**Tethered sewer inspection crawler with cable reel**

**Who needs it**
- Drain operators who film pipes from a van and repair the machines in their own workshops.
- Today they keep separate crawlers for small and large pipes.

**Use**
- Pipes of 300 to 2,000 mm bore, converted on site with hand tools.
- Camera on the pipe's centre line in 600 to 750 mm bores.
- Camera faces any point round the wall, and looks back at least 120 degrees from straight ahead.
- Surveys 100 m from the shaft, at 15 m/min in pipes of 600 mm and more.
- Carries 35 kg of extra gear, also up 20 degrees with the full cable behind it.

**Access and recovery**
- Lowered on a rope through a round 600 mm shaft opening.
- Each lifting point takes 1,200 N; the tail takes a 1,500 N recovery pull.

**Size and mass**
- Crawler up to 35 kg; reel with cable up to 16 kg.
- Reel within 450 x 400 x 350 mm. It stands and rolls by itself.

**Environment and safety**
- Crawler works flooded to 10 m (IP68). Reel works in rain.
- Emergency stop on the reel.
- No more than 120 V DC in the cable, the limit for extra-low voltage.

**Supply**
- The van's 48 V battery (42 to 58.4 V), fused at 25 A. No more than 480 W with all drives at their rating.

**Repair**
- Seals, bearings, tyres and electronics are changed in the buyer's workshop, with spares of standard size where they exist.

**Volume and cost**
- 150 sets a year.
- Factory cost of 9,000 euros a set, without the operator's console.

# The design

**1. Loads first**

The crawler should weigh about 30 kg. With 35 kg on it, a 20 degree slope asks 65 x 9.81 x sin 20 = 218 N. A 120 m tether of 4.7 kg, dragged up the same slope at a friction of 0.6, adds about 42 N. The drive must give 260 N continuously.

**2. One hull, two sets of wheels**

A crawler wide enough to be steady in a 2,000 mm pipe doesn't enter a 300 mm one. Telescopic axles would need six sliding seals. Instead, six 130 mm wheels stay on their axles, and four 230 x 76 mm pneumatic tyres bolt outside them on spacers, with four M6 screws each. The width is 392 mm with tyres. Without them the hub screws reach 118 mm from the middle. In a 300 mm pipe the hubs' edges come nearest the wall, 134 mm from the pipe's axis against 150.

**3. One motor for each side**

Six hub motors would need six controllers and six sealed leads. Chains would need tensioners inside the gear chambers. I use one 42 mm gear motor a side, a 20:40 bevel pair to the middle axle, and five spur gears of 45 teeth, module 1.5.

- The bay is 60 mm wide, so two 42 mm motors can't lie abreast. They lie in tandem.
- Motor torque is 11 N m. Doubled by the bevels, less losses, it gives 19 N m a side: 2 x 19 / 0.115 = 330 N against 260. The peak of 30 N m a side gives 522 N.
- If one end axle takes a whole side's peak, the tooth force is 30 / 0.03375 = 889 N, about 150 MPa at the root. Case-hardened 16MnCr5 takes that.
- If one tyre carries half of 65 kg, the 15 mm axle, weakened by its keyway, sees 319 N x 77 mm / 259 mm³ = 95 MPa. A skidding turn at a friction of 0.8 adds 0.8 x 319 N x 115 mm and makes it 208 MPa. Annealed 303 is only sure to 190, so the axles need a stronger stainless steel, and fatigue at the keyway's end has to be worked out.
- The bevel pinion runs in its own two bearings, so the motor shaft carries torque alone.

**4. Seals that a workshop can renew**

Grit wears the shaft under a lip seal. Each axle seal therefore runs on a separate hardened 420 sleeve, clamped by the wheel. A worn track costs a sleeve, not an axle. Hull and head are filled with gas at about 0.8 bar. At 10 m the water's 1 bar then leaves only 0.2 bar across the lips.

**5. Camera height set by hand**

A mast would stand too tall when lowered. A powered lift would add a sealed actuator, and height changes only when the pipe size does. Four 280 mm links form a parallelogram that keeps the head level. It swings 63.5 degrees and lifts the camera axis by 280 x sin 63.5 = 250 mm, from 145 to 395 mm above a flat floor.

- Carrier and head, estimated at 3.6 kg, ask 3.6 x 9.81 x 0.28 = 10 N m when folded. The compressed gas spring gives about 250 N x 36 mm = 9 N m, so one hand lifts it.
- Locked, the spring holds 2,000 N x 33 mm = 65 N m at its worst position, raised.
- That lock force bends the spring's 8 mm pin in the links with 1,000 N x 28 mm / 49 mm³ = 570 MPa, so the pins are 420 of 600 MPa proof stress with a hard skin, under which 470 MPa arrive. 304 would yield.

**6. A head that never winds up its leads**

A cable loop would limit roll and force the operator to unwind. A twelve-way slip ring allows endless roll. Tilt is limited to 135 degrees each way, so a slack wire loop is enough there. Both axes use the same 16 mm motor of 0.25 N m.

- Roll: 17:51 teeth give 0.7 N m after losses.
- Tilt: 24:48 overall gives 0.42 N m.
- Half a kilogram lying 10 mm off an axis needs 0.05 N m. The rest is for seal drag, still to be measured.

**7. Tether voltage**

Two 1 mm² cores of 120 m have 4.2 ohms. At 48 V they could deliver at most 48² / (4 x 4.2) = 137 W, and the crawler needs 290 W. Thicker copper would overfill the drum. I send 114 V, earth-free, and convert back in the hull. The converter holds its output within 5%, so at most 114 x 1.05 = 119.7 V are in the cable; a nominal 120 V could reach 126 V. At 3.1 A the loss is 13 V.

**8. Reel**

A 60 mm core, 125 mm wide, holds 13 layers of 24 turns of 5 mm tether: 312 x π x 0.125 = 122 m. A third 42 mm motor drives the drum through an 18:32 belt: 6 N m, of which the controller allows 4.3, and 84 rpm. On the innermost layer that is 17 m/min.

- A self-reversing screw lays 5.2 mm for each turn. A sprung roller keeps the tether on the measuring wheel.
- Braked castors are estimated to hold 80 N with a full drum and 53 N with an empty one. The controller limits the pull to 45 N, falling to 35 N. For more, the reel is tied back by its anchor eye. If the drum jams, the crawler's 522 N could drag it into the shaft: a ratchet strap for 2,500 N comes with the reel and must always be on, taut to the van. The tether leaves 67 mm above the eye, and 522 x 0.067 = 35 N m tips the reel against about 12 x 9.81 x 0.15 = 18 N m, even with the strap taut. The eye has to move up toward the tether's height; eye and reel must then be tested for that pull.
- The stop button drops a relay that cuts every drive; the drum brake then falls in.

**Making, at 150 sets a year**

- Hull, side covers, lid, carrier, fork and camera housing: milled 6061. Casting tools would not pay back, and the sealing faces need milling anyway.
- Axles, sleeves, rims, pins and the head's barrel: turned; keyways milled in the axles, broached in the rims.
- Spur gears of the wheel drives: hobbed, hardened and ground.
- Links, reel plates and guards: laser-cut, bent where needed.
- Side box, belt cover and carriage: printed PA12, without tooling.
- Small tyres: moulded rubber.
- Bought: motors, bevel gears, bearings, seals, large tyres, gas spring, converters, slip rings, tether, castors, cameras and plugs.
- Loose tackle, not in the model: spreader bar, sawn and drilled; slings, tipping rope and ratchet strap, bought.

**Cables**

- The tether ends in a six-pin plug with a bend sleeve. A cord from the tether to the tail's eye bolt takes the pull.
- One 19-core lead, plugged at both ends, crosses the lift. Folded, its slack lies on the lid.

**Assembly and service**

1. Fit converters and axles in the hull, then bevel wheels and drive units, idlers, side covers, seals and sleeves.
2. Add boards and tail plate. Close the lid with the lift base on it, then add the rear camera housing.
3. Build the head, screw it to the carrier, plug in the lift lead, then pin spring and links.
4. Add the small wheels, which clamp the seal sleeves; pressurise and leak-test; add the large wheels.
5. Wind the tether on the drum, then stack the reel from its right plate.

The lid's screws stand outside the links, so it comes off with the lift on. The three large motors have drive boards of one design.

**Check against the brief**

- 300 to 2,000 mm bore: fit met, 16 mm clear at 300; sixteen M6 screws convert it. Lighting at 2,000 to be tested.
- Centre line in 600 to 750 mm: met. At 750 the tyres stand at least 35 mm up the wall, so the axis reaches 430 against 375.
- View: met, endless roll and 135 degrees of tilt. The camera housing's corner swings 47.6 mm from the tilt axis and the fork's root lies at 49 mm, so it passes with 1.4 mm; a root at 48 mm would leave only 0.4 mm. Coarse grit could still bridge that, or the 1 mm beside the arms, so the head has to be run in wet grit before release.
- 100 m: met, with 120 m of tether. Three turns stay on the drum, and about 19 m are left for the shaft and the way to the reel.
- 15 m/min: met, 18 by the wheels on the flat, about 16.5 in a 600 mm pipe, where the tyres run on their shoulders, and 17 by the drum. Small wheels give 10.
- 35 kg up 20 degrees: drive force met. Grip to be tested; unladen it needs a friction of about 0.5. The folded links leave only 12 mm strips of lid, so carrying the load is missed until it has a saddle. How that stands clear of the rising links, the lugs and the tyres, and how high the load may lie on it, has to be worked out.
- 600 mm opening: met tail up, with 600 - 490 = 110 mm to spare, but missed when hanging level, which needs about 700 mm. It is tipped through by a second rope on the tail's eye, which comes with the crawler, and not by hand: tail up, its 392 x 245 mm measure 462 mm corner to corner, or about 490 as it hangs, 8 degrees askew from an eye 37 mm off the middle. The camera head then hangs lowest, so the rope on the lugs must take the crawler level before it lands, where the shaft is at least 700 mm wide.
- Lifting point, 1,200 N: met for an upright pull, 68 MPa shear in two M4 screws, where even soft 304 takes 120. Ropes drawn together at a wide angle would bend the 4 mm lugs, so a spreader bar comes with the crawler: 30 x 10 mm steel, hung from its middle, with two slings 124 mm apart that keep it 100 mm above the lugs and clear of the folded lift. With 1,200 N on each sling it sees 1,200 N x 62 mm / 1,500 mm³ = 50 MPa. It comes off before the lift rises.
- Tail, 1,500 N: met at the eye, with 41 MPa in its thread and 0.32 x 1,500 N x 14 mm / 50 mm³ = 134 MPa in its ring; 304 yields at about 210. The tether is rated at 150 kg (1,470 N), so such a pull needs a rope. Dead, with the wheel brakes that it still needs, the laden crawler would skid: at a friction of 0.8, up 20 degrees, that takes 65 x 9.81 x (0.8 x cos 20 + sin 20) = 697 N.
- Mass: estimated at 30 and 12 kg, perhaps 2 kg more each, and the wheel brakes with their longer hull perhaps another 2 on the crawler; to be weighed. Of the 35 kg allowed, that leaves 1 kg for the saddle, whose mass has to be worked out with it.
- Reel size: met, about 395 x 354 x 305 mm, on four castors.
- IP68 at 10 m: to be tested. At the surface the lips see 0.8 bar outwards, but plain shaft seals are rated for about 0.5. They must give way to a pressure-rated type, or the fill must drop to 0.5 bar, which leaves 0.5 across the lips both there and at 10 m.
- Reel in rain: to be tested; its covers have gaskets and drains.
- Emergency stop: missed on a slope. Every drive loses power, but the wheels have no brake, and laden at 20 degrees the crawler could roll away; standing still on gentler slopes is to be tested. Each wheel motor needs a spring-applied brake like the drum's, whose 0.25 N m is ample for 218 x 0.115 / (2 x 2 x 81) = 0.08 N m. A brake is 30 mm long and the carrier hangs only 11 mm before the nose, so a longer hull, with the lift moved forward and the lugs over the new centre of mass, has to be worked out.
- 120 V limit: met, 114 V and at most 119.7 V with the converter's tolerance; to be tested.
- 480 W: estimated just under that limit, and 22 A at peak from 42 V; to be measured. Sending 114 V and not 120 V costs about 6 W. Holding the drum to the 45 x 0.095 = 4.3 N m it needs, and not the motor's 6 N m, saves at least 1.7 x 8.8 = 15 W. Two wheel brakes of 4 W would use up that gain.
- Workshop repair: met for seals, bearings, large tyres and boards. Small tyres are bonded and change with their rims; the head's slip ring is glued into its spindle, so the two are stocked as one spare.
- Cost: not yet shown against 9,000 euros a set; parts, machining and assembly have to be priced before release. The hand-set lift, shared motors and boards, and mostly tool-free processes serve it.

**Not to be lowered yet**

Wheel brakes, the longer hull and the lift and lugs moved for them, the saddle, the stronger axles and the higher anchor eye aren't in the model that follows. Release waits for all of them, and for the choice between pressure-rated shaft seals and a lower fill.

design.py (build123d, millimetres) builds the pieces and their assembly, and ends with product, the parts list, where each made piece names the folder of its shop programs. Part 1 of 6:

FILE: design.py
"""Tethered six-axle sewer inspection crawler with camera lift, pan-and-tilt head and powered cable reel."""

import math
from collections import namedtuple

from build123d import *


X, Y, Z = Vector(1, 0, 0), Vector(0, 1, 0), Vector(0, 0, 1)
RISING = (Align.CENTER, Align.CENTER, Align.MIN)
CUT = Mode.SUBTRACT
PITCH = {1.6: 0.35, 2: 0.4, 2.5: 0.45, 3: 0.5, 4: 0.7, 5: 0.8, 6: 1, 8: 1.25, 10: 1.5}
CLEAR = {1.6: 1.8, 2: 2.4, 2.5: 2.9, 3: 3.4, 4: 4.5, 5: 5.5, 6: 6.6, 8: 9}
LEAD, TIGHT = 0.4, 0.01  # lead-in of bores and shaft ends; interference of a bearing's seat
CORD, FINE_CORD, FINEST_CORD = 2, 1.5, 1  # O-ring sections
GROOVE = {CORD: (2.6, 1.55), FINE_CORD: (2, 1.15), FINEST_CORD: (1.4, 0.75)}  # width and depth for each section

# ---- Crawler. Its origin is the centre of the middle axle; it drives toward +y. Axle pieces are turned about z, which is the distance from the middle.
TYRE_D, TYRE_W, TRACK, TREAD_BLOCKS, TREAD_H = 230, 76, 316, 44, 5
BEAD_D, RIM_W, RIM_FLANGE_D, RIM_WEB = 100.8, 52, 122, 4  # bead seat of a 4 inch rim
RIM_BOLT_R, RIM_PILOT, VALVE_AT, VALVE_HOLE, VALVE_MOUTH = 38, 32, 14, 11.3, 13.5  # rim hole of a TR13 tube valve
SMALL_D, SMALL_FROM, SMALL_TO, SMALL_RIM_D, SMALL_DISH_D, SMALL_LUGS = 130, 72, 100, 100, 86, 24
HUB_FROM, HUB_TO, WEB_TO, HUB_BOLT_R, HUB_THREAD_L, CAP_D, CAP_T, SPACER_D = 80, 108, 94, 24, 20, 26, 4, 62
AXLE_PITCH = 135
AXLES, IDLERS = (-AXLE_PITCH, 0, AXLE_PITCH), (-AXLE_PITCH / 2, AXLE_PITCH / 2)
HULL_X, HULL_TAIL, HULL_NOSE, HULL_BOTTOM, HULL_TOP, NOSE_ROUND = 53, -200, 208, -50, 58, 6
BAY_X, BAY_Y, BAY_FLOOR, BAY_CORNER = 30, 190, -34, 11
CHAMBER_X, CHAMBER_R = 41, 37  # gear chamber
COVER_T, COVER_R, COVER_SCREW_R, BOSS_D, BOSS_X, IDLER_BOSS_H = 7, 50, 44.5, 46, 77, 5
LID_TOP, LID_EDGE, LID_SLOT_X = 66, 1, 21.5
LID_SCREWS = [(s * 47, y) for s in (-1, 1) for y in (-100, -78, -35, 10, 58, 106, 154, 200)]  # outside the links, so that the lid comes off with the lift on it
HOUSING_SCREWS = [(s * 40, y) for s in (-1, 1) for y in (-188, -157.5)]
LUG_BOLTS, LUG_T, LUG_EYE_Z, LUG_EYE_D, LUG_RIM = (0, AXLE_PITCH / 3), 4, 85, 22, 7  # the eyes stand over the centre of mass
SEAT_D, JOURNAL_D, COLLAR_D = 15, 17, 21
INNER_BEARING, OUTER_BEARING, AXLE_SEAL = (15, 32, 9), (17, 35, 10), (22, 35, 7)  # 6002, 6003, double lip seal
INNER_AT, COLLAR_AT, OUTER_AT = CHAMBER_X - INNER_BEARING[2], 54, 58
SLEEVE_FROM, SLEEVE_BORE, SLEEVE_FLANGE, SLEEVE_RING_AT, SEAL_CONE = OUTER_AT + OUTER_BEARING[2], 17.04, (40, 2), 74, (1.3, 2.2)  # the cone leads a lip seal on: height, length
GEAR_M, GEAR_TEETH, GEAR_FROM, GEAR_TO, GEAR_HUB_D, IDLER_HUB_D = 1.5, 45, 42, 52, 26, 20
NEEDLE_BEARING_BORE, NEEDLE_BEARING_OD, NEEDLE_BEARING_L, NEEDLE_BEARING_NEEDLE, NEEDLE_BEARING_N, NEEDLE_BEARING_WALL = 10, 14, 10, 1.5, 18, 0.5  # HK1010
IDLER_PIN, IDLER_PIN_FROM, IDLER_PIN_L, IDLER_BORE = NEEDLE_BEARING_BORE, 34, 26, NEEDLE_BEARING_OD - 0.015  # an h6 pin and an N6 bore leave the pressed-in bearing its running clearance
KEY, KEY_L, BEVEL_KEY_L, WHEEL_KEY_L, KEYWAY_CORNER = 5, 12, 14, 25, 1.5  # DIN 6885; each gear has two square-ended keys, whose flanks take under 100 MPa at 30 N m
BEVEL_TEETH, BEVEL_FACE, MOTOR_OFFSET, BEVEL_FRONT, PINION_FRONT, PINION_NOSE = (20, 40), 10, 6, 12, 22, (8, 3.5)  # the nose: bore and length under the small end of the teeth
KEYS_AT, GEAR_KEY_TURNS, BEVEL_KEY_TURNS = {"bevel": INNER_AT - BEVEL_KEY_L / 2, "gear": 47.5, "wheel": 93.5}, (0, 180), (90, 270)
MOTOR_D, MOTOR_L, MOTOR_SHAFT, MOTOR_SHAFT_L, MOTOR_PILOT, MOTOR_BOLT_R = 42, 126, 12, 30, 25, 17.5
MOTOR_KEY, PINION_BEARING, PINION_BEARINGS_AT = (4, 25, 16.5), (20, 37, 9), (33, 42)  # two 6904 carry the pinion by its hub, so that the motor gives torque alone
FLANGE_W, FLANGE_T, FLANGE_BOLT_R, FLANGE_SPIGOT = 47, 4, 27, (29, 1)  # the spigot: bore and height
BRACKET_FROM, BRACKET_TO, BRACKET_TOP, BRACKET_LIP_D, BRACKET_SCREW_Y, BRACKET_SCREW_Z = 31.5, 52, 26, 34, 37, 20
TRAY_SCREWS = [(s * 19, -44) for s in (-1, 1)]
TRAY_W, TRAY_END, TRAY_T, BOARD_Y, STANDOFF_L = 58, 158, 2, 107, 8
GEAR_GUARD_GAP = 5  # above the trays
BRICK, BRICK_HOLES, BRICK_AT = (61, 58, 13), (50.8, 48.3), (-95, -4)  # a half-brick converter on the bay's wall beside each motor
BOARD_T, DRIVE_BOARD, DRIVE_HOLES, HEAD_BOARD, HEAD_HOLES, HEAD_BOARD_GAP = 1.6, (54, 96), (46, 88), (54, 76), (47, 69), 3
DRIVE_PLUGS = {"supply": (-7, -41), "motor": (8, -41), "encoder": (-9, 43), "bus": (8, 43), "counter": (-22, 0)}
HEAD_PLUGS = {"rear bus": (-12.5, -32), "head": (2.5, -34.5), "head power": (11, -26), "lamps": (22.3, -23), "front bus": (9, 34), "sensors": (-6, 34), "modem": (-22.5, -16), "head sensors": (22, -14)}
LED_PLUG = (-6, -25.5)
MODEM, MODEM_AT, MODEM_HOLES, SENSOR, SENSOR_Y, SENSOR_HOLES = (30, 26, 9), (-8, -171), 37, (24, 18, 7), 174, 31
TAIL_T, TAIL_X, TAIL_BOTTOM, WINDOW = 8, 50, -44, (44, 66, 17)  # the window behind the tail plate: width, height, middle
TAIL_SCREWS = [(s * x, z) for s in (-1, 1) for x, z in ((33, 51), (42, 25), (33, -26))]
SOCKET_Z, SOCKET_THREAD, FILL_AT, FILL_THREAD, EYE_AT = 34, 24, (-12, -4), 10, (37, 2)
PLUG_ELBOW, PLUG_WAY, PLUG_L = 27, Vector(0.2, -0.55, 0.8).normalized(), 44
BRIDLE_HITCH = (48, 20, 346)  # in the reel's frame: the bridle grips the bare tether behind the bend sleeve, which stays slack
REAR_X, REAR_FRONT, REAR_TOP, REAR_ROUND, REAR_ROOM, REAR_SCREW_SEAT, REAR_CAMERA = 47, -143, 104, 8, (62, 41, 32), 95, (-16, 86)
REAR_Y = (HULL_TAIL + REAR_FRONT) / 2
LAMP_D, LAMP_THREAD, REAR_LAMP_X, SLOPE = 28, 20, 20, 23
WEDGE_X, WEDGE_REAR, WEDGE_FRONT, WEDGE_NOTCH = 44, -142, -104, (4, 6)
BASE_X, BASE_FRONT, BASE_SEAL, BASE_ROOM = 34, -54, (58, 78, -96), (52, 16, -111, 100)
BASE_SCREWS = [(s * 20, y) for s in (-1, 1) for y in (-127, -84)]
LIFT_LEAD_D, BASE_LEAD, CARRIER_LEAD, LEAD_THREAD, LEAD_FLANGE = 6, (21.5, 92), (-20, 91), 14, (17, 3)  # M14 x 1 circular connectors of 19 pins
LEAD_PLUG_L, LEAD_ELBOW, LEAD_OUTLET, LEAD_TILT = 42, 24, 28, 20  # the angled plug leads over the release lever
UPPER_PIVOT, LOWER_PIVOT, LINK_L, LINK_H, LINK_T, LIFT_RANGE = (-90, 110), (-66, 78), 280, 18, 6, 63.5
PIN_D, PIN_END_D, PIN_THREAD_L, BUSH_D, BUSH_L, BUSH_FLANGE = 8, 6, 9, 10, 7.5, (15, 1)
LINK_X, SIDE_PLAY = BASE_X + BUSH_FLANGE[1], 0.2
STOP_FACE, STOP_BACK = (6, 19), -86  # the stop lugs meet this stretch of the lower links
SPRING_AT, SPRING_EYE, SPRING_SLOT, SPRING_TUBE, SPRING_ROD = 215, 10, 11, (22, 30, 150), (10, 120)  # tube: diameter, from, to; rod: diameter, to
RELEASE_HEAD, RELEASE_PIVOT, RELEASE_T, RELEASE_RANGE = (36, 20), (20, 6), 6, 8
ARM_COVER, ARM_COVER_T, ARM_COVER_TOP, ARM_COVER_SKIRT, ARM_NOTCH, ARM_SCREWS = (18, 228), 1.5, 12, -8, 13, (34, 110, 186)
ARM_VENT_D, ARM_VENTS = 5, [(s * 10, 42) for s in (-1, 1)]
CARRIER_BACK, CARRIER_PLATE, CARRIER_BOTTOM, CARRIER_TOP, PAD_AT = 198, 224, 68, 120, (20, 202)
DUCT_D, DUCT_THREAD, DUCT_Y, DUCT_RIB, WIRE_POCKET = 12.5, 14, 228, (18, 34, 219), (35, 13, -9.5, 224)  # every duct passes an 8-way plug; rib: width, foot, back; pocket: width, height, middle, floor
HEAD_Y, HEAD_Z, HEAD_D = 238, 30, 88
PLUG_ROOM, PLUG_ROOM_FLOOR, DUCT_L = (60, 36), 227, 78
LAMPS_Z, LAMPS, LAMPS_ROOM, LAMPS_T, LAMP_PLATE_T, FRONT_LAMP_X, LAMPS_BOLT, LAMPS_WIRE = 99, (92, 42), (68, 22), 20, 5, 22, (20, 4.5), (9, 6)
LAMP_SCREWS = [(s * x, z) for s in (-1, 1) for x, z in ((12, 17.7), (12, -17.7), (41.5, 0))]

# ---- Camera head. Its origin is where the roll axis leaves the carrier; y, or z of a turned piece, runs along that axis.
BARREL_L, BARREL_ROOM_D, BARREL_ROOM_L, BARREL_BOLT_R = 56, 74, 15, 31
ROLL_BEARING, ROLL_SEAL, ROLL_FRONT_AT = (20, 32, 7), (25, 35, 7), 40  # 6804, double lip seal
ROLL_M, ROLL_TEETH, ROLL_FROM, ROLL_TO, ROLL_KEY, MAGNET_R, SWITCH_R = 0.8, (17, 51), 7, 11.5, (3, 8), 16.5, 20
ROLL_MOTOR_R = ROLL_M * sum(ROLL_TEETH) / 2
MICRO_D, MICRO_L, MICRO_SHAFT, MICRO_SHAFT_L, MICRO_FLAT, MICRO_PILOT, MICRO_BOLT_R = 16, 36, 3, 7.5, 1, 6, 6
ROLL_PLATE_T, ROLL_PLATE_BOLT, ROLL_WIRE_AT = 3, 12, (21.5, 8)
SPINDLE_FROM, SPINDLE_FLANGE, SPINDLE_BOLT_R, RING_D, RING_L = 4.2, (50, 3), 20.5, 12.4, 20
JUNCTION_BOARD, JUNCTION_POST_X, JUNCTION_POST_L, STEM_D, STEM_FLATS, STEM_SLOT = (58, 30), 25.5, 13, 6, 4.6, 4.8  # the slot holds the stem by its flats
JUNCTION_PLUGS = {"lead": (-17.5, 10.3), "lead power": (-3.5, 10.3), "lead sensors": (8, 10.3), "roll motor": (19, 10.3), "slip ring": (-13.5, -10.3), "home": (7.8, -10.3), "lamps": (17.5, -10.3)}
FORK_FROM, FORK_ROOT, FORK_D, TILT_Y, TILT_RANGE = 57, 84, 86, 133, 135
ARM_IN, ARM_OUT, ARM_R, ARM_FLOOR, ARM_ROOM_R, FORK_COVER_T, SCALLOP, SCALLOP_W = 24, 37, 21, 32.5, 13.3, 5, 2.5, 4.4
TILT_M, TILT_TEETH, TILT_FROM, TILT_TO, TILT_MOTOR_X, TILT_PIN = 0.5, (24, 41, 48), 33, 36, 29, 3
TILT_IDLERS = [TILT_Y - TILT_M * (TILT_TEETH[2] + k * TILT_TEETH[1]) / 2 for k in (1, 3)]
TILT_MOTOR_Y = TILT_IDLERS[1] - TILT_M * (TILT_TEETH[0] + TILT_TEETH[1]) / 2
TILT_BEARING, TILT_SEAL_BORE, TILT_SEAL_LEAD, TILT_HOME_R = (10, 19, 5), 10.2, 0.8, 19  # 6800; the seal's bore has a 30 degree lead-in
TRUNNION_FROM, TRUNNION_D, TRUNNION_FLAT, TRUNNION_FLAT_W, TRUNNION_SCREW_X, POD_RING_X, TRUNNION_SEAL_X = 15.5, 9, 3.8, 3, 18, 21, 25.3
TRUNNION_BORE, TRUNNION_COLLAR = 5, (16, 1)  # the bore passes the plugs of camera and LED board
TILT_STOP_R, TILT_STOP_L, TILT_STOP_GROOVE = 8, 6, (3.4, 2)  # the groove's ends meet the pin 1.5 degrees past each end of the range
FORK_BOARD, FORK_BOARD_Y, FORK_BOARD_FLOOR, FORK_BOARD_GAP, FORK_BOARD_HOLES = 26, 97.5, 30, 1, [(0, -9.5), (0, 9.5)]  # in the left arm
FORK_PLUGS = {"ring": (-9.5, -4.5), "ring power": (-9.5, 5.5), "tilt motor": (0, -2), "home": (9.5, -7.5), "lamps": (9.5, 2.4), "camera": (10, 9)}
FORK_COVER_SCREWS = [(y, s * 18.2) for y in (64, 98, TILT_Y) for s in (-1, 1)] + [(TILT_Y + 18.2, 0)]
POD_X, POD_Z, POD_BACK, POD_FLANGE, POD_FRONT, FACE_T, FACE_R = 23, 27, -30, 10, 25, 7, 37
POD_ROOM, POD_RECESS, POD_RIBS, POD_RIB_PITCH, POD_RIB_GAP = (30, 40, -26), (30, 61, 12.5), 5, 6, 3
FACE_SCREWS = [(s * 20.4, z) for s in (-1, 1) for z in (-24, -8, 8, 24)]
LEDS, LED_OPTIC, GLASS, LED_BOARD, CAMERA_BOLT_Z, LENS_D = (16, 47), (10, 4.5), (24, 2, 5.5), (29, 60), 19, 20

# ---- Reel. Its origin lies on the road under the middle of its front; y runs toward the crawler.
REEL_AT, REEL_TURN = (15, -715), 10
REEL_X, PLATE_T, CASTOR_H = 106, 6, 70
OUTSIDE = REEL_X + PLATE_T
PLATE_OUTLINE = [(-6, CASTOR_H, 6), (357, CASTOR_H, 8), (357, 137, 20), (135, 305, 20), (42, 305, 10), (0, 272, 8), (0, 254, 8), (34, 224, 14), (34, 180, 14), (-6, 160, 12)]
PLATE_WINDOWS, PLATE_WINDOW_D = ((92, 100), (128, 98)), 24
BAR, BARS_Y, CASTOR_X, CASTOR_HOLES, SLOT_LIP = 20, (8, 56, 276, 324), 74, 48, 1.8
CASTOR_D, CASTOR_W, CASTOR_PLATE, CASTOR_TRAIL, CASTOR_HUB, CASTOR_RACE, CASTOR_T, PEDAL_AT = 50, 20, 60, 23, 25, 40, 2.5, (-33, -14.5)
PANEL_AT, PANEL_SLOPE, PANEL_L, PANEL_T, PANEL_LIP, PANEL_TAB, PANEL_BOLT = (22, 287.5), 38, 54, 2, 14, (36, 24), (9, -15)
SHIELD_LEFT, SHIELD_TOP, SHIELD_T, SHIELD_BOLTS, BRUSH_TOP = -89, 186, 3, (-60, 75), 210
BRUSH_BACK, BRUSH_T = 12, 3  # the tether runs through a strip brush, which shuts the gap over the shield and wipes it
GUARD_AT, GUARD_L, GUARD_WINDOW, GUARD_TAB, GUARD_TAB_Y, GUARD_BOLT = (138, 275), 86, (74, 68), (46, 22), -10, (16, -13)
HOOD_X, HOOD_WRAP, HOOD_BOLT_X, ANCHOR_X = 96, 120, 60, 0  # the guard runs on round the back of the drum
DRUM_AT, DRUM_X, DISC_D, DISC_T, CORE_D, CORE_BORE, CORE_BOLT_R = (182, 163), 62.5, 212, 3, 60, 44, 26
TETHER_D, COIL_D, COIL_TURNS = 5, 190, 24  # 13 layers hold 122 m, and the discs stand two tethers higher
TAIL_AT, TAIL_SLOT, GRIP, GRIP_AT, GRIP_BOLTS, GRIP_SQUEEZE = 35, (36, 7), (26, 30, 8), 40, 16, 1  # the tether's inner end and its clamp
STUB_FLANGE, STUB_D, STUB_BORE, STUB_END, HOUSING_SPIGOT, HOUSING_FLANGE, HOUSING_BOLT_R = DRUM_X + 8, 22, 6, 145, 38, (56, 4), 23.5
STUB_BODY, STUB_FLAT, STUB_GLAND_AT, GLAND_THREAD = (32, 98), (13.5, 16), 84, 12
ROTOR_D, ROTOR_L, ROTOR_FLATS, ROTOR_SLOT = 8, 22, 6, (6.4, 4)  # the slot turns the slip ring by its flats, and leaves it free of the drum's float and run-out
PULLEY_SEAT_D, PULLEY_SEAT_FROM, DRUM_KEY = 17, 118, (5, 20, 130)
DRUM_BELT, DRUM_BELT_X, DRUM_BELT_WAY = (5, 9, 18, 32, 137), 133, -18  # pitch, width, teeth, centres
LAY_BELT, LAY_BELT_X, LAY_BELT_WAY = (3, 6, 46, 30, 134.8), 122.5, 195.5  # the carriage moves 1.04 tethers for each turn of the drum
MOTOR_PLATE_T, MOTOR_PLATE_D, MOTOR_PLATE_BOLT, MOTOR_TRAVEL, BRAKE_L = 3, 54, 29, 4, 30  # the motor slides to tighten its belt
SCREW_D, SCREW_LEAD, SCREW_JOURNAL, SCREW_END, FOLLOWER = 12, 8, 8, 127, (18, 44)
ROD_D, ROD_AT, CARRIAGE_X = 10, (28, 102), TETHER_D / 2 - DRUM_X
ROLLER_D, ROLLER_L, ROLLER_X, ROLLER_Y, DECK_Z, POST_CAP = 40, 42, 23.5, 16, 157, (22, 8)
LYING_D, LYING_L, LYING_AT, LYING_PIN = 30, 60, (-4, 130), (8, 70)
COUNTER_D, COUNTER_AT, COUNTER_RIM, COUNTER_HUB, COUNTER_PIN = 48, (39, 168), 1, 14, (6, 22)  # in line with the tether from the half-full drum to the keeper: no roller bends it by more than 15 degrees
COUNTER_LUG, POLE_RING, COUNTER_THREAD, COUNTER_INSERT, COUNTER_L, COUNTER_R, COUNTER_TURN = (6, 11.5), (26, 2), 8, 10, 22, 10, 20
KEEPER_D, KEEPER_AT, KEEPER_PIN, NARROW_W = 30, (11, 207), (6, 24), 6
PINCH_D, PINCH_PIN, PINCH_PIVOT, PINCH_RANGE, BRIDGE_Z = 16, 4, (58, 221), 12, 231
PINCH_AT = (COUNTER_AT[0], COUNTER_AT[1] + (COUNTER_D + PINCH_D) / 2 + TETHER_D - 0.5)  # on its stop; the tether lifts it off
PINCH_SPRING_D, PINCH_WIRE, PINCH_COILS, PINCH_FITTED, PINCH_FREE, PINCH_SEAT = 8, 0.9, 6, 16, 21.5, 223  # 15 N
CORD_ROD_AT, COIL_CORD, COIL_CORD_R, CORD_TURNS, CORD_CLIP_ARM, CORD_CLIPS_Z = (62, 254), 3, 7.5, 16, 7.5, (226, 236.5)  # the counter's coiled lead slides on a rod
BOX_OUTLINE, BOX_X, BOX_WALL, BOX_ROUND, BOX_PANEL = [(50, 174), (136, 174), (136, 290), (50, 290, 16)], 177, 2, 6, (50, 84, 226, 1.2)  # the raised panel on its front: width, height, middle, rise
GASKET, GASKET_GAP = (3, 2), 1.4  # the foam is squeezed by 30%
BELT_COVER, BELT_COVER_ROUND, NOSE_R, NOSE_H, DRAIN_AT = [(126, 131), (156, 109), (268, 87), (354, 87), (354, 136), (208, 217), (154, 217), (126, 196)], 14, 29.5, 18, (125, 280)
FITTINGS_X, STOP_BUTTON_Z, FUSE_Z, INLET_Z, CONSOLE_Z = 150, 255, 224, 197, 115
REEL_BOARD_AT, REEL_MODEM_AT, RING_POST_R, RING_POST_L, RING_BRACKET_T, RING_BOLT_R, ROTOR_AT = (88, 236), (238, 141), 40, 35, 3, 15, 141.8
BOX_GLANDS = {"power": ((120.5, 209), (4, 4, 3, 1.5)), "signal": ((120.5, 236), (2, 2, COIL_CORD, 2.5)), "ring": ((144, 187), (3, 2))}  # place, and the leads that each seals
BOX_GLAND_THREAD, BOX_GLAND_L, BOX_GLAND_R = 20, 20, 3.6
STEP_UP, STEP_UP_AT, STEP_UP_HOLES, RELAY, RELAY_AT, RELAY_HOLES = (110, 62, 32), (207, 105), 120, (28, 28, 26), (118, 150), 38  # inside the left plate
CRANK_AT, CRANK_D, CRANK_SHANK, CRANK_ARM, CRANK_GRIP, CRANK_HEX, CRANK_OFF = (245, 105), 12, 100, 100, (20, 65), (10, 15), 14  # stowed on the left plate
CRANK_CLIPS, CRANK_CLIP_T = (((55, 0), 90), ((0, 45), 0)), 0.6
CLIPS, CLIP_D, CLIP_ARM, CLIP_T = (((88, 240), 180), ((180, 212), 90), ((262, 168), 220)), 6, 11, 1.2  # place and turn on the left plate; the right one has the first


# ---- Features that many pieces share

def polar(r, angle, centre=(0, 0)):
    return centre[0] + r * math.cos(math.radians(angle)), centre[1] + r * math.sin(math.radians(angle))


def square(r, turn=45):
    """Four places on a bolt circle."""
    return [polar(r, turn + 90 * k) for k in range(4)]


def corners(w, h, centre=(0, 0)):
    return [(centre[0] + i * w / 2, centre[1] + j * h / 2) for i in (-1, 1) for j in (-1, 1)]


REEL_MOTOR_AT = polar(DRUM_BELT[4], DRUM_BELT_WAY, DRUM_AT)
SCREW_AT = polar(LAY_BELT[4], LAY_BELT_WAY, DRUM_AT)
RING_POSTS = [polar(s * RING_POST_R, DRUM_BELT_WAY + 90, DRUM_AT) for s in (-1, 1)]
COVER_SCREWS = [(k * AXLE_PITCH / 3, s * COVER_SCREW_R) for k in range(-3, 4) for s in (-1, 1)] + [polar(e * COVER_SCREW_R, a, (e * AXLE_PITCH, 0)) for e in (-1, 1) for a in (-30, 30)]
STOP_EDGE = [polar(LINK_H / 2, LIFT_RANGE + 90, polar(along, LIFT_RANGE, LOWER_PIVOT)) for along in STOP_FACE]
LAMP_WAY = Vector(0, -1, 1).normalized()
REAR_LAMPS = [Vector(s * REAR_LAMP_X, WEDGE_REAR + SLOPE / 2, REAR_TOP + SLOPE / 2) for s in (-1, 1)]
PANEL_BOLTS = [polar(PANEL_BOLT[1], PANEL_SLOPE + 90, polar(s * PANEL_BOLT[0], PANEL_SLOPE, PANEL_AT)) for s in (-1, 1)]
GUARD_BOLTS = [(GUARD_AT[0] + GUARD_TAB_Y + s * GUARD_BOLT[0], GUARD_AT[1] + GUARD_BOLT[1]) for s in (-1, 1)]
HOOD_R, HOOD_FOOT = GUARD_AT[1] - DRUM_AT[1] - PANEL_T, (BARS_Y[-1] + BAR / 2, CASTOR_H + BAR)  # inner radius; the end of its foot
HOOD_SLANT = (polar(HOOD_R + 2 * PANEL_T, 90 - HOOD_WRAP, DRUM_AT)[1] - HOOD_FOOT[1] - 2 * PANEL_T) / math.sin(math.radians(HOOD_WRAP))
HOOD_KNEE = polar(HOOD_SLANT, -HOOD_WRAP, polar(HOOD_R + 2 * PANEL_T, 90 - HOOD_WRAP, DRUM_AT))


def ears(outline, *sides):
    """Places 6 outside the sides of an outline, each with the way inward."""
    ends = [(Vector(outline[k][:2]), Vector(outline[(k + 1) % len(outline)][:2]), t) for k, t in sides]
    return [(a + (b - a) * t - Z.cross(b - a).normalized() * 6, Z.cross(b - a).normalized()) for a, b, t in ends]


BOX_EARS = ears(BOX_OUTLINE, (1, 0.88), (2, 0.5), (3, 0.34), (3, 0.88))
BELT_COVER_EARS = ears(BELT_COVER, (0, 0.6), (1, 0.55), (2, 0.37), (4, 0.45), (5, 0.15), (6, 0.8)) + [(Vector(polar(NOSE_R + 6, LAY_BELT_WAY + a, SCREW_AT)), Vector(polar(-1, LAY_BELT_WAY + a))) for a in (-90, 90)]


def front(y):
    """The plane across y with x to the right and z up; its normal points to the rear."""
    return Plane.XZ.offset(-y)


def turned(*points):
    """Revolves a half section (radius, z) about z. A third number chamfers that corner."""
    section = []
    for before, point, after in zip(points[-1:] + points, points, points[1:] + points[:1]):
        corner = Vector(point[:2])
        section += [corner + (Vector(p[:2]) - corner).normalized() * point[2] for p in (before, after)] if len(point) > 2 else [corner]
    revolve(Face(Wire.make_polygon([(p.X, 0, p.Y) for p in section])), Axis.Z)


def profile(*points):
    """A flat outline. A third number rounds that corner."""
    face = Face(Wire.make_polygon([p[:2] for p in points]))
    for p in points:
        if len(p) > 2:
            face = face.fillet_2d(p[2], [face.vertices().sort_by_distance(p[:2])[0]])
    return face if face.normal_at().Z > 0 else -face


def rod(d, z0, z1, at=(0, 0), mode=Mode.ADD):
    with Locations((*at, z0)):
        Cylinder(d / 2, z1 - z0, align=RISING, mode=mode)


def block(x0, x1, y0, y1, z0, z1, mode=Mode.ADD):
    with Locations((x0, y0, z0)):
        Box(x1 - x0, y1 - y0, z1 - z0, align=Align.MIN, mode=mode)


def holes(points, way, d, depth, lead=0, counterbore=None, point=False):
    """Holes that enter at the points and run along way; a tapped hole is drawn at its major diameter."""
    mouth = [(counterbore[0] / 2, 0), (counterbore[0] / 2, counterbore[1]), (d / 2, counterbore[1])] if counterbore else [(d / 2 + lead, 0), (d / 2, lead)] if lead else [(d / 2, 0)]
    drill = Solid.revolve(Face(Wire.make_polygon([(r, 0, z) for r, z in [(0, 0), *mouth, (d / 2, depth), (0, depth + 0.3 * d * point)]])), 360, Axis.Z)
    with Locations(*[Plane(Vector(p), z_dir=way) for p in points]):
        add(drill, mode=CUT)


def countersunk(points, way, thread, depth):
    holes(points, way, CLEAR[thread], depth, lead=(2.24 * thread - CLEAR[thread]) / 2)


def loop(w, h, r):
    """A rectangle with round corners, or with round ends where r is half its height."""
    with BuildSketch() as shape:
        SlotOverall(w, h) if h - 2 * r < 0.01 and w > h else Circle(r) if w - 2 * r < 0.01 else RectangleRounded(w, h, r)
    return shape.face()


def seal_groove(plane, path, cord=CORD):
    """The groove for an O-ring that follows path (width, height, corner radius); the plane's normal leaves the metal."""
    (w, h, r), (wide, deep) = path, GROOVE[cord]
    ring = Face(loop(w + wide, h + wide, r + wide / 2).outer_wire(), [loop(w - wide, h - wide, r - wide / 2).outer_wire()])
    extrude(plane * ring, deep, dir=-plane.z_dir, mode=CUT)


def round_path(d):
    return d, d, d / 2


BAY_SEAL = (2 * BAY_X + 8.6, 2 * BAY_Y + 8.6, BAY_CORNER + 4.3)
CHAMBER_SEAL = (2 * AXLE_PITCH + 2 * CHAMBER_R + 4.6, 2 * CHAMBER_R + 4.6, CHAMBER_R + 2.3)
TAIL_SEAL = (WINDOW[0] + 6.6, WINDOW[1] + 6.6, 9.3)
REAR_SEAL, BASE_PATH = (REAR_ROOM[0] + 6.6, REAR_ROOM[1] + 6.6, 8.3), (*BASE_SEAL[:2], 8)
BARREL_SEAL, LAMPS_BACK_SEAL, LAMPS_SEAL, SPINDLE_SEAL = round_path(80), (62, 35, 8), (LAMPS_ROOM[0] + 5, LAMPS_ROOM[1] + 5, LAMPS_ROOM[1] / 2 + 2.5), round_path(31)
ARM_ROOM_FROM = TILT_MOTOR_Y - ARM_ROOM_R + 1.7
ARM_ROOM_L, ARM_ROOM_Y = TILT_Y + ARM_ROOM_R - ARM_ROOM_FROM, (TILT_Y + ARM_ROOM_R + ARM_ROOM_FROM) / 2
ARM_SEAL, POD_SEAL = (ARM_ROOM_L + 4, 2 * ARM_ROOM_R + 4, ARM_ROOM_R + 2), (POD_RECESS[0] + 4, POD_RECESS[1] + 4, 7.5)


def gear_outline(m, teeth):
    """Involute teeth of 20 degrees, one of them on +x."""
    r = m * teeth / 2
    base, root, tip = r * math.cos(math.radians(20)), r - 1.25 * m, r + m
    involute = lambda a: math.tan(a) - a
    half = lambda q: math.degrees((math.pi * m / 2 - backlash(m)) / (2 * r) + involute(math.radians(20)) - involute(math.acos(min(base / q, 1))))
    start, edges = max(base, root), []
    flank = (start, (start + tip) / 2, tip)
    for k in range(teeth):
        a, step = 360 * k / teeth, 360 / teeth
        edges += [Edge.make_three_point_arc(*[polar(q, a + s * half(q)) for q in flank]) for s in (-1, 1)]
        edges += [Edge.make_line(polar(root, a + s * half(start)), polar(start, a + s * half(start))) for s in (-1, 1) if start > root]
        edges += [Edge.make_three_point_arc(*[polar(q, t) for t in (u, (u + v) / 2, v)]) for q, u, v in ((tip, a - half(tip), a + half(tip)), (root, a + half(start), a + step - half(start)))]
    return Face(Wire(edges))


def backlash(m):
    return 0.08 * m


def cut_teeth(m, teeth, z0, z1):
    """Cuts the gaps between the teeth into a turned blank."""
    gaps = Face(Wire.make_circle(m * (teeth + 6) / 2), [gear_outline(m, teeth).outer_wire()])
    extrude(Plane.XY.offset(z0) * gaps, z1 - z0, dir=Z, mode=CUT)


def tip_radius(m, teeth):
    return m * (teeth + 2) / 2


def keyway_reach(bore, width):
    return bore / 2 + {3: 1.4, 4: 1.8, 5: 2.3}[width]


def hub_keyway(bore, width, twin=False, start=-200):
    block(-keyway_reach(bore, width) * twin, keyway_reach(bore, width), -width / 2, width / 2, start, 200, CUT)


def shaft_keyway(d, width, length, z):
    """A keyway on +x with its middle at z."""
    extrude(Plane((d / 2 - 0.6 * width, 0, z), x_dir=Z, z_dir=X) * loop(length, width, width / 2), width, dir=X, mode=CUT)


def twin_keyways(d, z0, z1, turns):
    """Keyways whose straight flanks reach from z0 to z1, for keys with square ends."""
    for turn in turns:
        floor = Plane((*polar(d / 2 - 0.6 * KEY, turn), (z0 + z1) / 2), x_dir=Z, z_dir=polar(1, turn))
        extrude(floor * loop(z1 - z0 + 2 * KEYWAY_CORNER, KEY, KEYWAY_CORNER), 2 * KEY, dir=floor.z_dir, mode=CUT)


# ---- Hull

def hull_plan():
    return profile((-HULL_X, HULL_TAIL), (HULL_X, HULL_TAIL), (HULL_X, HULL_NOSE, NOSE_ROUND), (-HULL_X, HULL_NOSE, NOSE_ROUND))


def make_crawler_hull():
    with BuildPart() as hull:
        extrude(Plane.XY.offset(HULL_BOTTOM) * hull_plan(), HULL_TOP - HULL_BOTTOM)
        with BuildSketch(Plane.YZ):  # the bow rides over silt
            add(profile((HULL_NOSE - 20, HULL_BOTTOM), (HULL_NOSE, HULL_BOTTOM), (HULL_NOSE, HULL_BOTTOM + 25)))
        extrude(amount=HULL_X, both=True, mode=CUT)
        with BuildSketch(Plane.XY.offset(BAY_FLOOR)):  # motor bay
            RectangleRounded(2 * BAY_X, 2 * BAY_Y, BAY_CORNER)
        extrude(amount=HULL_TOP - BAY_FLOOR, mode=CUT)
        seal_groove(Plane.XY.offset(HULL_TOP), BAY_SEAL)
        holes([(x, y, HULL_TOP) for x, y in LID_SCREWS + HOUSING_SCREWS], -Z, 4, 11)
        for s in (-1, 1):  # gear chambers
            side = Plane((s * HULL_X, 0, 0), x_dir=Y, z_dir=s * X)
            with BuildSketch(side):
                SlotCenterToCenter(2 * AXLE_PITCH, 2 * CHAMBER_R)
            extrude(amount=CHAMBER_X - HULL_X, mode=CUT)
            seal_groove(side, CHAMBER_SEAL)
            holes([(s * HULL_X, y, z) for y, z in COVER_SCREWS], -s * X, 4, 12)
            holes([(s * CHAMBER_X, y, 0) for y in AXLES], -s * X, INNER_BEARING[1], INNER_BEARING[2], LEAD)
            holes([(s * INNER_AT, y, 0) for y in AXLES], -s * X, INNER_BEARING[1] - 5, INNER_AT - BAY_X)
            holes([(s * CHAMBER_X, y, 0) for y in IDLERS], -s * X, IDLER_PIN - 0.02, CHAMBER_X - IDLER_PIN_FROM, LEAD)
            countersunk([(s * CHAMBER_X, y, z) for y, z in corners(2 * BRACKET_SCREW_Y, 2 * BRACKET_SCREW_Z)], -s * X, 4, CHAMBER_X - BAY_X)
            countersunk([(s * CHAMBER_X, -s * y, z) for y, z in corners(*BRICK_HOLES, BRICK_AT)], -s * X, 3, CHAMBER_X - BAY_X)
        with BuildSketch(front(HULL_TAIL)):  # window behind the tail plate
            with Locations((0, WINDOW[2])):
                RectangleRounded(*WINDOW[:2], 6)
        extrude(amount=HULL_TAIL + BAY_Y - 2, mode=CUT)
        holes([(x, HULL_TAIL, z) for x, z in TAIL_SCREWS], Y, 4, 11)
        holes([(EYE_AT[0], HULL_TAIL, EYE_AT[1])], Y, 8, 17)
    return hull.part


def make_side_cover():
    face = HULL_X + COVER_T
    with BuildPart() as cover:
        with BuildSketch(Plane.XY.offset(HULL_X)):
            SlotCenterToCenter(2 * AXLE_PITCH, 2 * COVER_R)
        extrude(amount=COVER_T)
        chamfer(cover.edges().group_by(Axis.Z)[-1], 1)
        for y in AXLES:
            rod(BOSS_D, face, BOSS_X, (y, 0))
        chamfer(cover.edges().group_by(Axis.Z)[-1], 1)
        for y in IDLERS:
            rod(2 * IDLER_PIN, face, face + IDLER_BOSS_H, (y, 0))
        holes([(y, 0, HULL_X) for y in AXLES], Z, OUTER_BEARING[1], OUTER_AT + OUTER_BEARING[2] + 0.2 - HULL_X, LEAD)  # 0.2 of end float
        holes([(y, 0, BOSS_X) for y in AXLES], -Z, AXLE_SEAL[1], AXLE_SEAL[2] + 0.3, LEAD)
        holes([(y, 0, BOSS_X) for y in AXLES], -Z, AXLE_SEAL[1] - 4, BOSS_X - HULL_X)
        holes([(y, 0, HULL_X) for y in IDLERS], Z, IDLER_PIN + 0.02, IDLER_PIN_FROM + IDLER_PIN_L + 0.2 - HULL_X, LEAD)  # the pins are shut in endwise
        holes([(y, z, face) for y, z in COVER_SCREWS], -Z, CLEAR[4], COVER_T)
    return cover.part


def make_lid():
    top = Plane.XY.offset(LID_TOP)
    with BuildPart() as lid:
        extrude(Plane.XY.offset(HULL_TOP) * hull_plan(), LID_TOP - HULL_TOP)
        chamfer(lid.edges().group_by(Axis.Z)[-1], LID_EDGE)
        seal_groove(top.shift_origin((0, REAR_Y, LID_TOP)), REAR_SEAL)
        seal_groove(top.shift_origin((0, BASE_SEAL[2], LID_TOP)), BASE_PATH)
        with BuildSketch(top):  # cable ways
            with Locations((0, BASE_ROOM[2])):
                SlotOverall(48, 14)
            with Locations((LID_SLOT_X, REAR_Y)):
                SlotOverall(28, 13, rotation=90)
        extrude(amount=HULL_TOP - LID_TOP, mode=CUT)
        countersunk([(x, y, LID_TOP) for x, y in LID_SCREWS], -Z, 4, 8)
        holes([(x, y, LID_TOP) for x, y in HOUSING_SCREWS], -Z, CLEAR[4], 8)
        holes([(x, y, LID_TOP) for x, y in BASE_SCREWS], -Z, CLEAR[6], 8)
        holes([(MODEM_AT[0] + s * MODEM_HOLES / 2, MODEM_AT[1], LID_TOP) for s in (-1, 1)], -Z, 2.5, 6)
        holes([(x, y, HULL_TOP) for x, y in corners(*HEAD_HOLES) + [(s * SENSOR_HOLES / 2, SENSOR_Y) for s in (-1, 1)]], Z, 2.5, 6)
    return lid.part


def make_tail_plate():
    back = HULL_TAIL - TAIL_T
    with BuildPart() as plate:
        with BuildSketch(front(HULL_TAIL)):
            with Locations((0, (HULL_TOP + TAIL_BOTTOM) / 2)):
                RectangleRounded(2 * TAIL_X, HULL_TOP - TAIL_BOTTOM, 8)
        extrude(amount=TAIL_T)
        chamfer(plate.edges().group_by(Axis.Y)[0], 1.5)
        seal_groove(Plane((0, HULL_TAIL, WINDOW[2]), x_dir=X, z_dir=Y), TAIL_SEAL)
        holes([(x, back, z) for x, z in TAIL_SCREWS], Y, CLEAR[4], TAIL_T)
        holes([(EYE_AT[0], back, EYE_AT[1])], Y, CLEAR[8], TAIL_T)
        holes([(0, back, SOCKET_Z)], Y, SOCKET_THREAD, TAIL_T)  # M24 x 1.5 for the bulkhead socket
        holes([(FILL_AT[0], back, FILL_AT[1])], Y, FILL_THREAD, TAIL_T)  # M10 x 1 for the fill valve
    return plate.part


def make_motor_bracket():
    """It houses the pinion's bearings, between its lip and the spigot of the motor's flange."""
    half, t = BAY_X - 0.05, BRACKET_TO - BRACKET_FROM
    with BuildPart() as bracket:
        with BuildSketch(front(-BRACKET_FROM)):
            add(profile((-half, BAY_FLOOR, 2), (half, BAY_FLOOR, 2), (half, BRACKET_TOP), (-half, BRACKET_TOP)))
        extrude(amount=t)
        holes([(MOTOR_OFFSET, -BRACKET_TO, 0)], Y, PINION_BEARING[1], BRACKET_TO - PINION_BEARINGS_AT[0], 0.2)
        holes([(MOTOR_OFFSET, -BRACKET_TO, 0)], Y, BRACKET_LIP_D, t)
        holes([(MOTOR_OFFSET + x, -BRACKET_TO, z) for x, z in square(FLANGE_BOLT_R)], Y, 4, 10)
        for s in (-1, 1):
            holes([(s * half, -BRACKET_SCREW_Y, e * BRACKET_SCREW_Z) for e in (-1, 1)], -s * X, 4, 11)
        holes([(x, y, BRACKET_TOP) for x, y in TRAY_SCREWS], -Z, 3, 8.5)
    return bracket.part


def make_motor_flange():
    """The motor's face lies on z = 0."""
    with BuildPart() as flange:
        with BuildSketch():
            RectangleRounded(FLANGE_W, FLANGE_W, 4)
        extrude(amount=FLANGE_T)
        with BuildSketch(Plane.XY.offset(FLANGE_T)):  # the spigot is cut away at the motor's screws
            Circle(PINION_BEARING[1] / 2 - 0.02)
            Circle(FLANGE_SPIGOT[0] / 2, mode=CUT)
            with PolarLocations(MOTOR_BOLT_R, 4, 45):
                Rectangle(10, 10, mode=CUT)
        extrude(amount=FLANGE_SPIGOT[1])
        holes([(0, 0, 0)], Z, MOTOR_SHAFT + 4, FLANGE_T, counterbore=(MOTOR_PILOT + 0.1, 2.2))
        countersunk([(x, y, FLANGE_T) for x, y in square(MOTOR_BOLT_R)], -Z, 4, FLANGE_T)
        holes([(x, y, 0) for x, y in square(FLANGE_BOLT_R)], Z, CLEAR[4], FLANGE_T)
    return flange.part


def make_board_tray():
    with BuildPart() as tray:
        with BuildSketch():
            with Locations((0, -(BRACKET_FROM + TRAY_END) / 2)):
                RectangleRounded(TRAY_W, TRAY_END - BRACKET_FROM, 3)
            with Locations((0, -BOARD_Y)):
                RectangleRounded(28, 64, 6, mode=CUT)
        extrude(amount=TRAY_T)
        holes([(x, y, 0) for x, y in TRAY_SCREWS], Z, CLEAR[3], TRAY_T)
        holes([(x, y, 0) for x, y in corners(*DRIVE_HOLES, (0, -BOARD_Y))], Z, 4.2, TRAY_T)  # for clinch standoffs
    return tray.part


def make_gear_guard():
    """The slack of the lid's leads lies on it, clear of the bevel gears."""
    with BuildPart() as guard:
        with BuildSketch():
            RectangleRounded(TRAY_W, 2 * BRACKET_TO, 3)
        extrude(amount=TRAY_T)
        holes([(s * x, s * y, 0) for s in (-1, 1) for x, y in TRAY_SCREWS], Z, CLEAR[3], TRAY_T)
    return guard.part


def make_lifting_lug():
    """Its origin lies between its two screws."""
    half, eye = (LUG_BOLTS[1] - LUG_BOLTS[0]) / 2, (0, LUG_EYE_Z - COVER_SCREW_R)
    top = LUG_EYE_D / 2 + LUG_RIM
    flank = math.degrees(math.atan2(eye[1], -half) - math.acos((LUG_RIM - top) / math.hypot(half, eye[1])))
    with BuildPart() as lug:
        with BuildSketch():
            with BuildLine():
                Line((0, -LUG_RIM), (half, -LUG_RIM))
                foot = CenterArc((half, 0), LUG_RIM, -90, 90 + flank)
                head = CenterArc(eye, top, flank, 90 - flank)
                Line(foot @ 1, head @ 0)
                mirror(about=Plane.YZ)
            make_face()
        extrude(amount=LUG_T)
        holes([(*eye, 0)], Z, LUG_EYE_D, LUG_T)
        holes([(s * half, 0, 0) for s in (-1, 1)], Z, CLEAR[4], LUG_T)
    return lug.part


# ---- Wheel drives

def make_axle(middle=False):
    seat, journal, end = SEAT_D / 2, JOURNAL_D / 2, HUB_TO - 0.5
    face = MOTOR_OFFSET + BEVEL_FRONT
    start = [(0, 15), (seat, 15, LEAD), (seat, face - 1.1), (7.15, face - 1.1), (7.15, face), (seat, face)] if middle else [(0, INNER_AT), (seat, INNER_AT, LEAD)]
    with BuildPart() as axle:
        turned(*start, (seat, CHAMBER_X), (journal, CHAMBER_X), (journal, COLLAR_AT), (COLLAR_D / 2, COLLAR_AT), (COLLAR_D / 2, OUTER_AT), (journal, OUTER_AT), (journal, HUB_FROM - 2.5), (seat, HUB_FROM - 0.5), (seat, end, LEAD), (0, end))
        holes([(0, 0, end)], -Z, 6, 16)
        shaft_keyway(SEAT_D, KEY, WHEEL_KEY_L, KEYS_AT["wheel"])
        twin_keyways(JOURNAL_D, KEYS_AT["gear"] - KEY_L / 2, KEYS_AT["gear"] + KEY_L / 2, GEAR_KEY_TURNS)
        if middle:
            twin_keyways(SEAT_D, start[0][1], INNER_AT, BEVEL_KEY_TURNS)
    return axle.part


def make_middle_axle():
    return make_axle(middle=True)


def make_seal_sleeve():
    """The seal's hardened track. The axle screw clamps it between hub and bearing; its flange seats the hub and throws grit off the seal."""
    bore, r, flange, under = SLEEVE_BORE / 2, AXLE_SEAL[0] / 2, SLEEVE_FLANGE[0] / 2, HUB_FROM - SLEEVE_FLANGE[1]
    wide, deep = GROOVE[FINE_CORD]
    with BuildPart() as sleeve:
        turned((bore, SLEEVE_FROM, 0.2), (r - SEAL_CONE[0], SLEEVE_FROM), (r, SLEEVE_FROM + SEAL_CONE[1]), (r, under, 0.6), (flange, under), (flange, HUB_FROM, LEAD), (bore, HUB_FROM, LEAD))
        rod(JOURNAL_D + 2 * deep, SLEEVE_RING_AT - wide / 2, SLEEVE_RING_AT + wide / 2, mode=CUT)
    return sleeve.part


def make_axle_gear():
    bore, hub, tip = JOURNAL_D / 2 + 0.01, GEAR_HUB_D / 2, tip_radius(GEAR_M, GEAR_TEETH)
    with BuildPart() as gear:
        turned((bore, CHAMBER_X, LEAD), (hub, CHAMBER_X), (hub, GEAR_FROM), (tip, GEAR_FROM), (tip, GEAR_TO), (hub, GEAR_TO), (hub, COLLAR_AT), (bore, COLLAR_AT, LEAD))
        cut_teeth(GEAR_M, GEAR_TEETH, GEAR_FROM, GEAR_TO)
        hub_keyway(JOURNAL_D, KEY, twin=True)
    return gear.part


def make_idler_gear():
    bore, hub, tip, z0, z1 = IDLER_BORE / 2, IDLER_HUB_D / 2, tip_radius(GEAR_M, GEAR_TEETH), CHAMBER_X + 0.15, HULL_X - 0.15
    with BuildPart() as gear:
        turned((bore, z0, LEAD), (hub, z0), (hub, GEAR_FROM), (tip, GEAR_FROM), (tip, GEAR_TO), (hub, GEAR_TO), (hub, z1), (bore, z1, LEAD))
        cut_teeth(GEAR_M, GEAR_TEETH, GEAR_FROM, GEAR_TO)
    return gear.part


def bevel_body(teeth, mate, bore, face_z, hub, turn):
    """A straight bevel gear with its apex at the origin."""
    cone, r = math.atan2(teeth, mate), GEAR_M * teeth / 2
    heel, out = Vector(r, 0, GEAR_M * mate / 2), Vector(math.cos(cone), 0, -math.sin(cone))
    toe = 1 - BEVEL_FACE / heel.length
    thick = [(-1.5, 1.0), (0, 0.7), (0.5, 0.52), (1, 0.29)] if teeth < mate else [(-1.5, 1.17), (0, 0.7), (0.5, 0.52), (1, 0.32)]  # height and half thickness, in modules
    section = [heel + out * (GEAR_M * h) + Y * (GEAR_M * s * t) for s, row in ((1, thick), (-1, thick[::-1])) for h, t in row]
    tooth = Solid.make_loft([Wire.make_polygon([p * f for p in section]) for f in (0.999, toe + 0.001)], ruled=True)
    root, back = heel - out * (1.25 * GEAR_M), heel - out * ((3 if teeth > mate else 2) * GEAR_M)
    inner = root * toe - out * ((face_z - root.Z * toe) / math.sin(cone))
    turned((bore / 2, face_z), (inner.X, face_z), (root.X * toe, root.Z * toe), (root.X, root.Z), (back.X, back.Z), (hub[0][0], back.Z), *hub, (bore / 2, hub[-1][1], LEAD))
    with PolarLocations(0, teeth, turn):
        add(tooth)


def make_bevel_wheel():
    with BuildPart() as wheel:
        bevel_body(*BEVEL_TEETH[::-1], SEAT_D + 0.02, BEVEL_FRONT, [(GEAR_HUB_D / 2 - 0.5, INNER_AT - MOTOR_OFFSET)], 0)
        hub_keyway(SEAT_D, KEY, twin=True)
    return wheel.part


def make_bevel_pinion():
    seat, shoulder, end, floor = (PINION_BEARING[0] + TIGHT) / 2, PINION_BEARINGS_AT[0], PINION_BEARINGS_AT[1] + PINION_BEARING[2], PINION_FRONT + PINION_NOSE[1]
    with BuildPart() as pinion:
        bevel_body(*BEVEL_TEETH, PINION_NOSE[0], PINION_FRONT, [(seat + 1.5, shoulder), (seat, shoulder), (seat, end, LEAD)], 180 / BEVEL_TEETH[0])
        holes([(0, 0, end)], -Z, MOTOR_SHAFT + 0.02, end - floor, LEAD)
        hub_keyway(MOTOR_SHAFT, MOTOR_KEY[0], start=floor)
    return pinion.part

def make_small_rim():
    bore, r, dish = SEAT_D / 2 + 0.02, SMALL_RIM_D / 2, SMALL_DISH_D / 2
    with BuildPart() as rim:
        turned((bore, HUB_FROM, 0.2), (dish, HUB_FROM), (dish, SMALL_FROM, 1), (r, SMALL_FROM, 1), (r, SMALL_TO, 1), (dish, SMALL_TO, 1), (dish, WEB_TO), (SPACER_D / 2, WEB_TO), (SPACER_D / 2, HUB_TO, 1), (bore, HUB_TO, LEAD))
        hub_keyway(SEAT_D, KEY)
        holes([(x, y, HUB_TO) for x, y in square(HUB_BOLT_R)], -Z, 6, HUB_THREAD_L)
    return rim.part


def make_small_tyre():
    r, w = SMALL_D / 2, SMALL_TO - SMALL_FROM
    with BuildPart() as tyre:
        turned((SMALL_RIM_D / 2 + 0.05, -w / 2), (r, -w / 2, 2.5), (r, w / 2, 2.5), (SMALL_RIM_D / 2 + 0.05, w / 2))
        with BuildSketch():
            with PolarLocations(r, SMALL_LUGS, 180 / SMALL_LUGS):
                add(profile((1, -4), (1, 4), (-4, 2.5), (-4, -2.5)))
        extrude(amount=w, both=True, mode=CUT)
    return tyre.part


def make_wheel_cap():
    with BuildPart() as cap:
        turned((CLEAR[6] / 2, 0), (CAP_D / 2, 0), (CAP_D / 2, CAP_T, 0.8), (CLEAR[6] / 2, CAP_T))
    return cap.part


def make_wheel_spacer():
    bore, r, face = CAP_D / 2 + 0.15, SPACER_D / 2, TRACK / 2 - RIM_WEB
    with BuildPart() as spacer:
        turned((bore, HUB_TO, LEAD), (r, HUB_TO, 1), (r, face, 1), (RIM_PILOT / 2 - 0.1, face), (RIM_PILOT / 2 - 0.1, face + 7, 0.8), (bore, face + 7, LEAD))
        holes([(x, y, HUB_TO) for x, y in square(HUB_BOLT_R)], Z, CLEAR[6], face - HUB_TO)
    return spacer.part


def make_rim_half(valve=True):
    bead, edge = BEAD_D / 2, RIM_W / 2
    with BuildPart() as rim:
        turned((RIM_PILOT / 2, 0, LEAD), (bead, 0, 1), (bead, edge), (RIM_FLANGE_D / 2, edge, 1), (RIM_FLANGE_D / 2, edge + 3, 1), (bead - 4, edge + 3, 2), (bead - 4, RIM_WEB), (RIM_PILOT / 2, RIM_WEB))
        holes([(x, y, 0) for x, y in square(HUB_BOLT_R)], Z, CLEAR[6], RIM_WEB)
        holes([(x, y, 0) for x, y in square(RIM_BOLT_R)], Z, CLEAR[5], RIM_WEB)
        if valve:  # countersunk on the tube's side
            holes([(bead, 0, VALVE_AT)], -X, VALVE_HOLE, 6, (VALVE_MOUTH - VALVE_HOLE) / 2)
    return rim.part


def make_inner_rim_half():
    return make_rim_half(valve=False)


def make_large_tyre():
    bead, edge, crown, w = BEAD_D / 2 - 1, RIM_W / 2, TYRE_D / 2 - TREAD_H, TYRE_W / 2
    shoulder = lambda z: crown - 13 * (abs(z) / (w - 4)) ** 2.6  # radius of the carcass under the tread
    with BuildPart() as tyre:
        with BuildSketch(Plane.XZ):
            with BuildLine():
                Polyline((RIM_FLANGE_D / 2 + 1, -edge), (bead, -edge), (bead, edge), (RIM_FLANGE_D / 2 + 1, edge))
                wall = [(RIM_FLANGE_D / 2 + 1, edge), (70, w - 4), (83, w), *[(shoulder(z), z) for z in (w - 4, 26, 14)]]
                Spline(*wall, (crown, 0), *[(r, -z) for r, z in wall[::-1]])
            make_face()
            with Locations((79, 0)):
                Ellipse(24, w - 9, mode=CUT)  # the air in the inner tube
        revolve(axis=Axis.Z)
        step = 360 / TREAD_BLOCKS
        for z0, z1, turn in ((-1, 15, 0), (-15, -3, 0.5), (18, 33, 0.5), (-33, -18, 0)):  # four staggered rows of blocks
            top = [Vector(shoulder(z) + TREAD_H, 0, z) for z in (z0, (z0 + z1) / 2, z1)]
            foot = [Vector(shoulder(z) - 2, 0, z) for z in (z1, z0)]
            section = Face(Wire([Edge.make_three_point_arc(*top), *Wire.make_polygon([top[2], *foot, top[0]], close=False).edges()]))
            with PolarLocations(0, TREAD_BLOCKS, step * (turn - 0.34)):
                add(Solid.revolve(section, 0.68 * step, Axis.Z))
    return tyre.part


def make_tyre_valve():
    with BuildPart() as valve:
        turned((0, 0), (5.75, 0), (5.75, 8), (4.4, 22), (3.85, 22), (3.85, 27), (4.75, 27), (4.75, 36, 1), (0, 36))
    return valve.part


# ---- Rear camera and lift

def make_rear_housing():
    with BuildPart() as housing:
        with BuildSketch(Plane.XY.offset(LID_TOP)):
            with Locations((0, REAR_Y)):
                RectangleRounded(2 * REAR_X, REAR_FRONT - HULL_TAIL, REAR_ROUND + 2)
        extrude(amount=REAR_TOP - LID_TOP)
        fillet(housing.edges().group_by(Axis.Z)[-1], REAR_ROUND)
        with BuildSketch(Plane.XY.offset(LID_TOP)):
            with Locations((0, REAR_Y)):
                RectangleRounded(*REAR_ROOM[:2], 5.5)
        extrude(amount=REAR_ROOM[2], mode=CUT)
        holes([(x, y, REAR_TOP) for x, y in HOUSING_SCREWS], -Z, CLEAR[4], REAR_TOP - LID_TOP, counterbore=(8, REAR_TOP - REAR_SCREW_SEAT))
        holes([(REAR_CAMERA[0], HULL_TAIL, REAR_CAMERA[1])], Y, 14, 9)  # M14 x 1 for the camera
    return housing.part


def pivot_bores(*pivots):
    for y, z in pivots:
        holes([(BASE_X, y, z)], -X, BUSH_D, 2 * BASE_X)
        for s in (-1, 1):
            holes([(s * BASE_X, y, z)], -s * X, BUSH_D, 1, LEAD)
            holes([(s * BASE_X, y, z)], -s * X, BUSH_FLANGE[0] + 1, SIDE_PLAY)  # a spot face gives the links their play


def make_lift_base():
    (y, z), peak = UPPER_PIVOT, REAR_TOP + SLOPE
    with BuildPart() as base:
        with BuildSketch(Plane.YZ):
            add(profile((WEDGE_REAR, LID_TOP), (BASE_FRONT, LID_TOP), (BASE_FRONT, REAR_TOP, 3), (y + 10, REAR_TOP, 5.5), (y + 10, z + 10, 10), (WEDGE_FRONT, z + 10, 5.5), (WEDGE_FRONT, peak), (WEDGE_REAR + SLOPE, peak), (WEDGE_REAR, REAR_TOP)))
        extrude(amount=WEDGE_X, both=True)
        for x in (-WEDGE_X, BASE_X):  # room for the links
            block(x, x + WEDGE_X - BASE_X, WEDGE_FRONT, BASE_FRONT, LID_TOP, peak, CUT)
        block(-WEDGE_NOTCH[0] / 2, WEDGE_NOTCH[0] / 2, WEDGE_REAR, WEDGE_FRONT + 6, peak - WEDGE_NOTCH[1], peak, CUT)  # parts the two lamps' hoods
        with BuildSketch(Plane.YZ):  # stop lugs
            add(profile(*[(*p, 1) for p in STOP_EDGE], *[(STOP_BACK, height, 3) for _, height in STOP_EDGE[::-1]]))
        extrude(amount=LINK_X + LINK_T, both=True)
        with BuildSketch(Plane.XY.offset(LID_TOP + 3)):  # for the gas spring's eye
            SlotCenterPoint((0, BASE_FRONT), (0, LOWER_PIVOT[0] - 8), SPRING_SLOT)
        extrude(amount=peak, mode=CUT)
        with BuildSketch(Plane.XY.offset(LID_TOP)):
            with Locations((0, BASE_ROOM[2])):
                RectangleRounded(*BASE_ROOM[:2], 6.5)
        extrude(amount=BASE_ROOM[3] - LID_TOP, mode=CUT)
        pivot_bores(UPPER_PIVOT, LOWER_PIVOT)
        holes([(x, y, LID_TOP) for x, y in BASE_SCREWS], Z, 6, 16)
        holes(REAR_LAMPS, -LAMP_WAY, LAMP_THREAD, 13)  # M20 x 1.5
        holes(REAR_LAMPS, -LAMP_WAY, 6.5, 28)
        holes([(BASE_LEAD[0], BASE_FRONT, BASE_LEAD[1])], -Y, LEAD_THREAD, 10)  # M14 x 1 for the lift lead's socket
        holes([(BASE_LEAD[0], BASE_FRONT, BASE_LEAD[1])], -Y, DUCT_D, BASE_FRONT - BASE_ROOM[2], point=True)
    return base.part
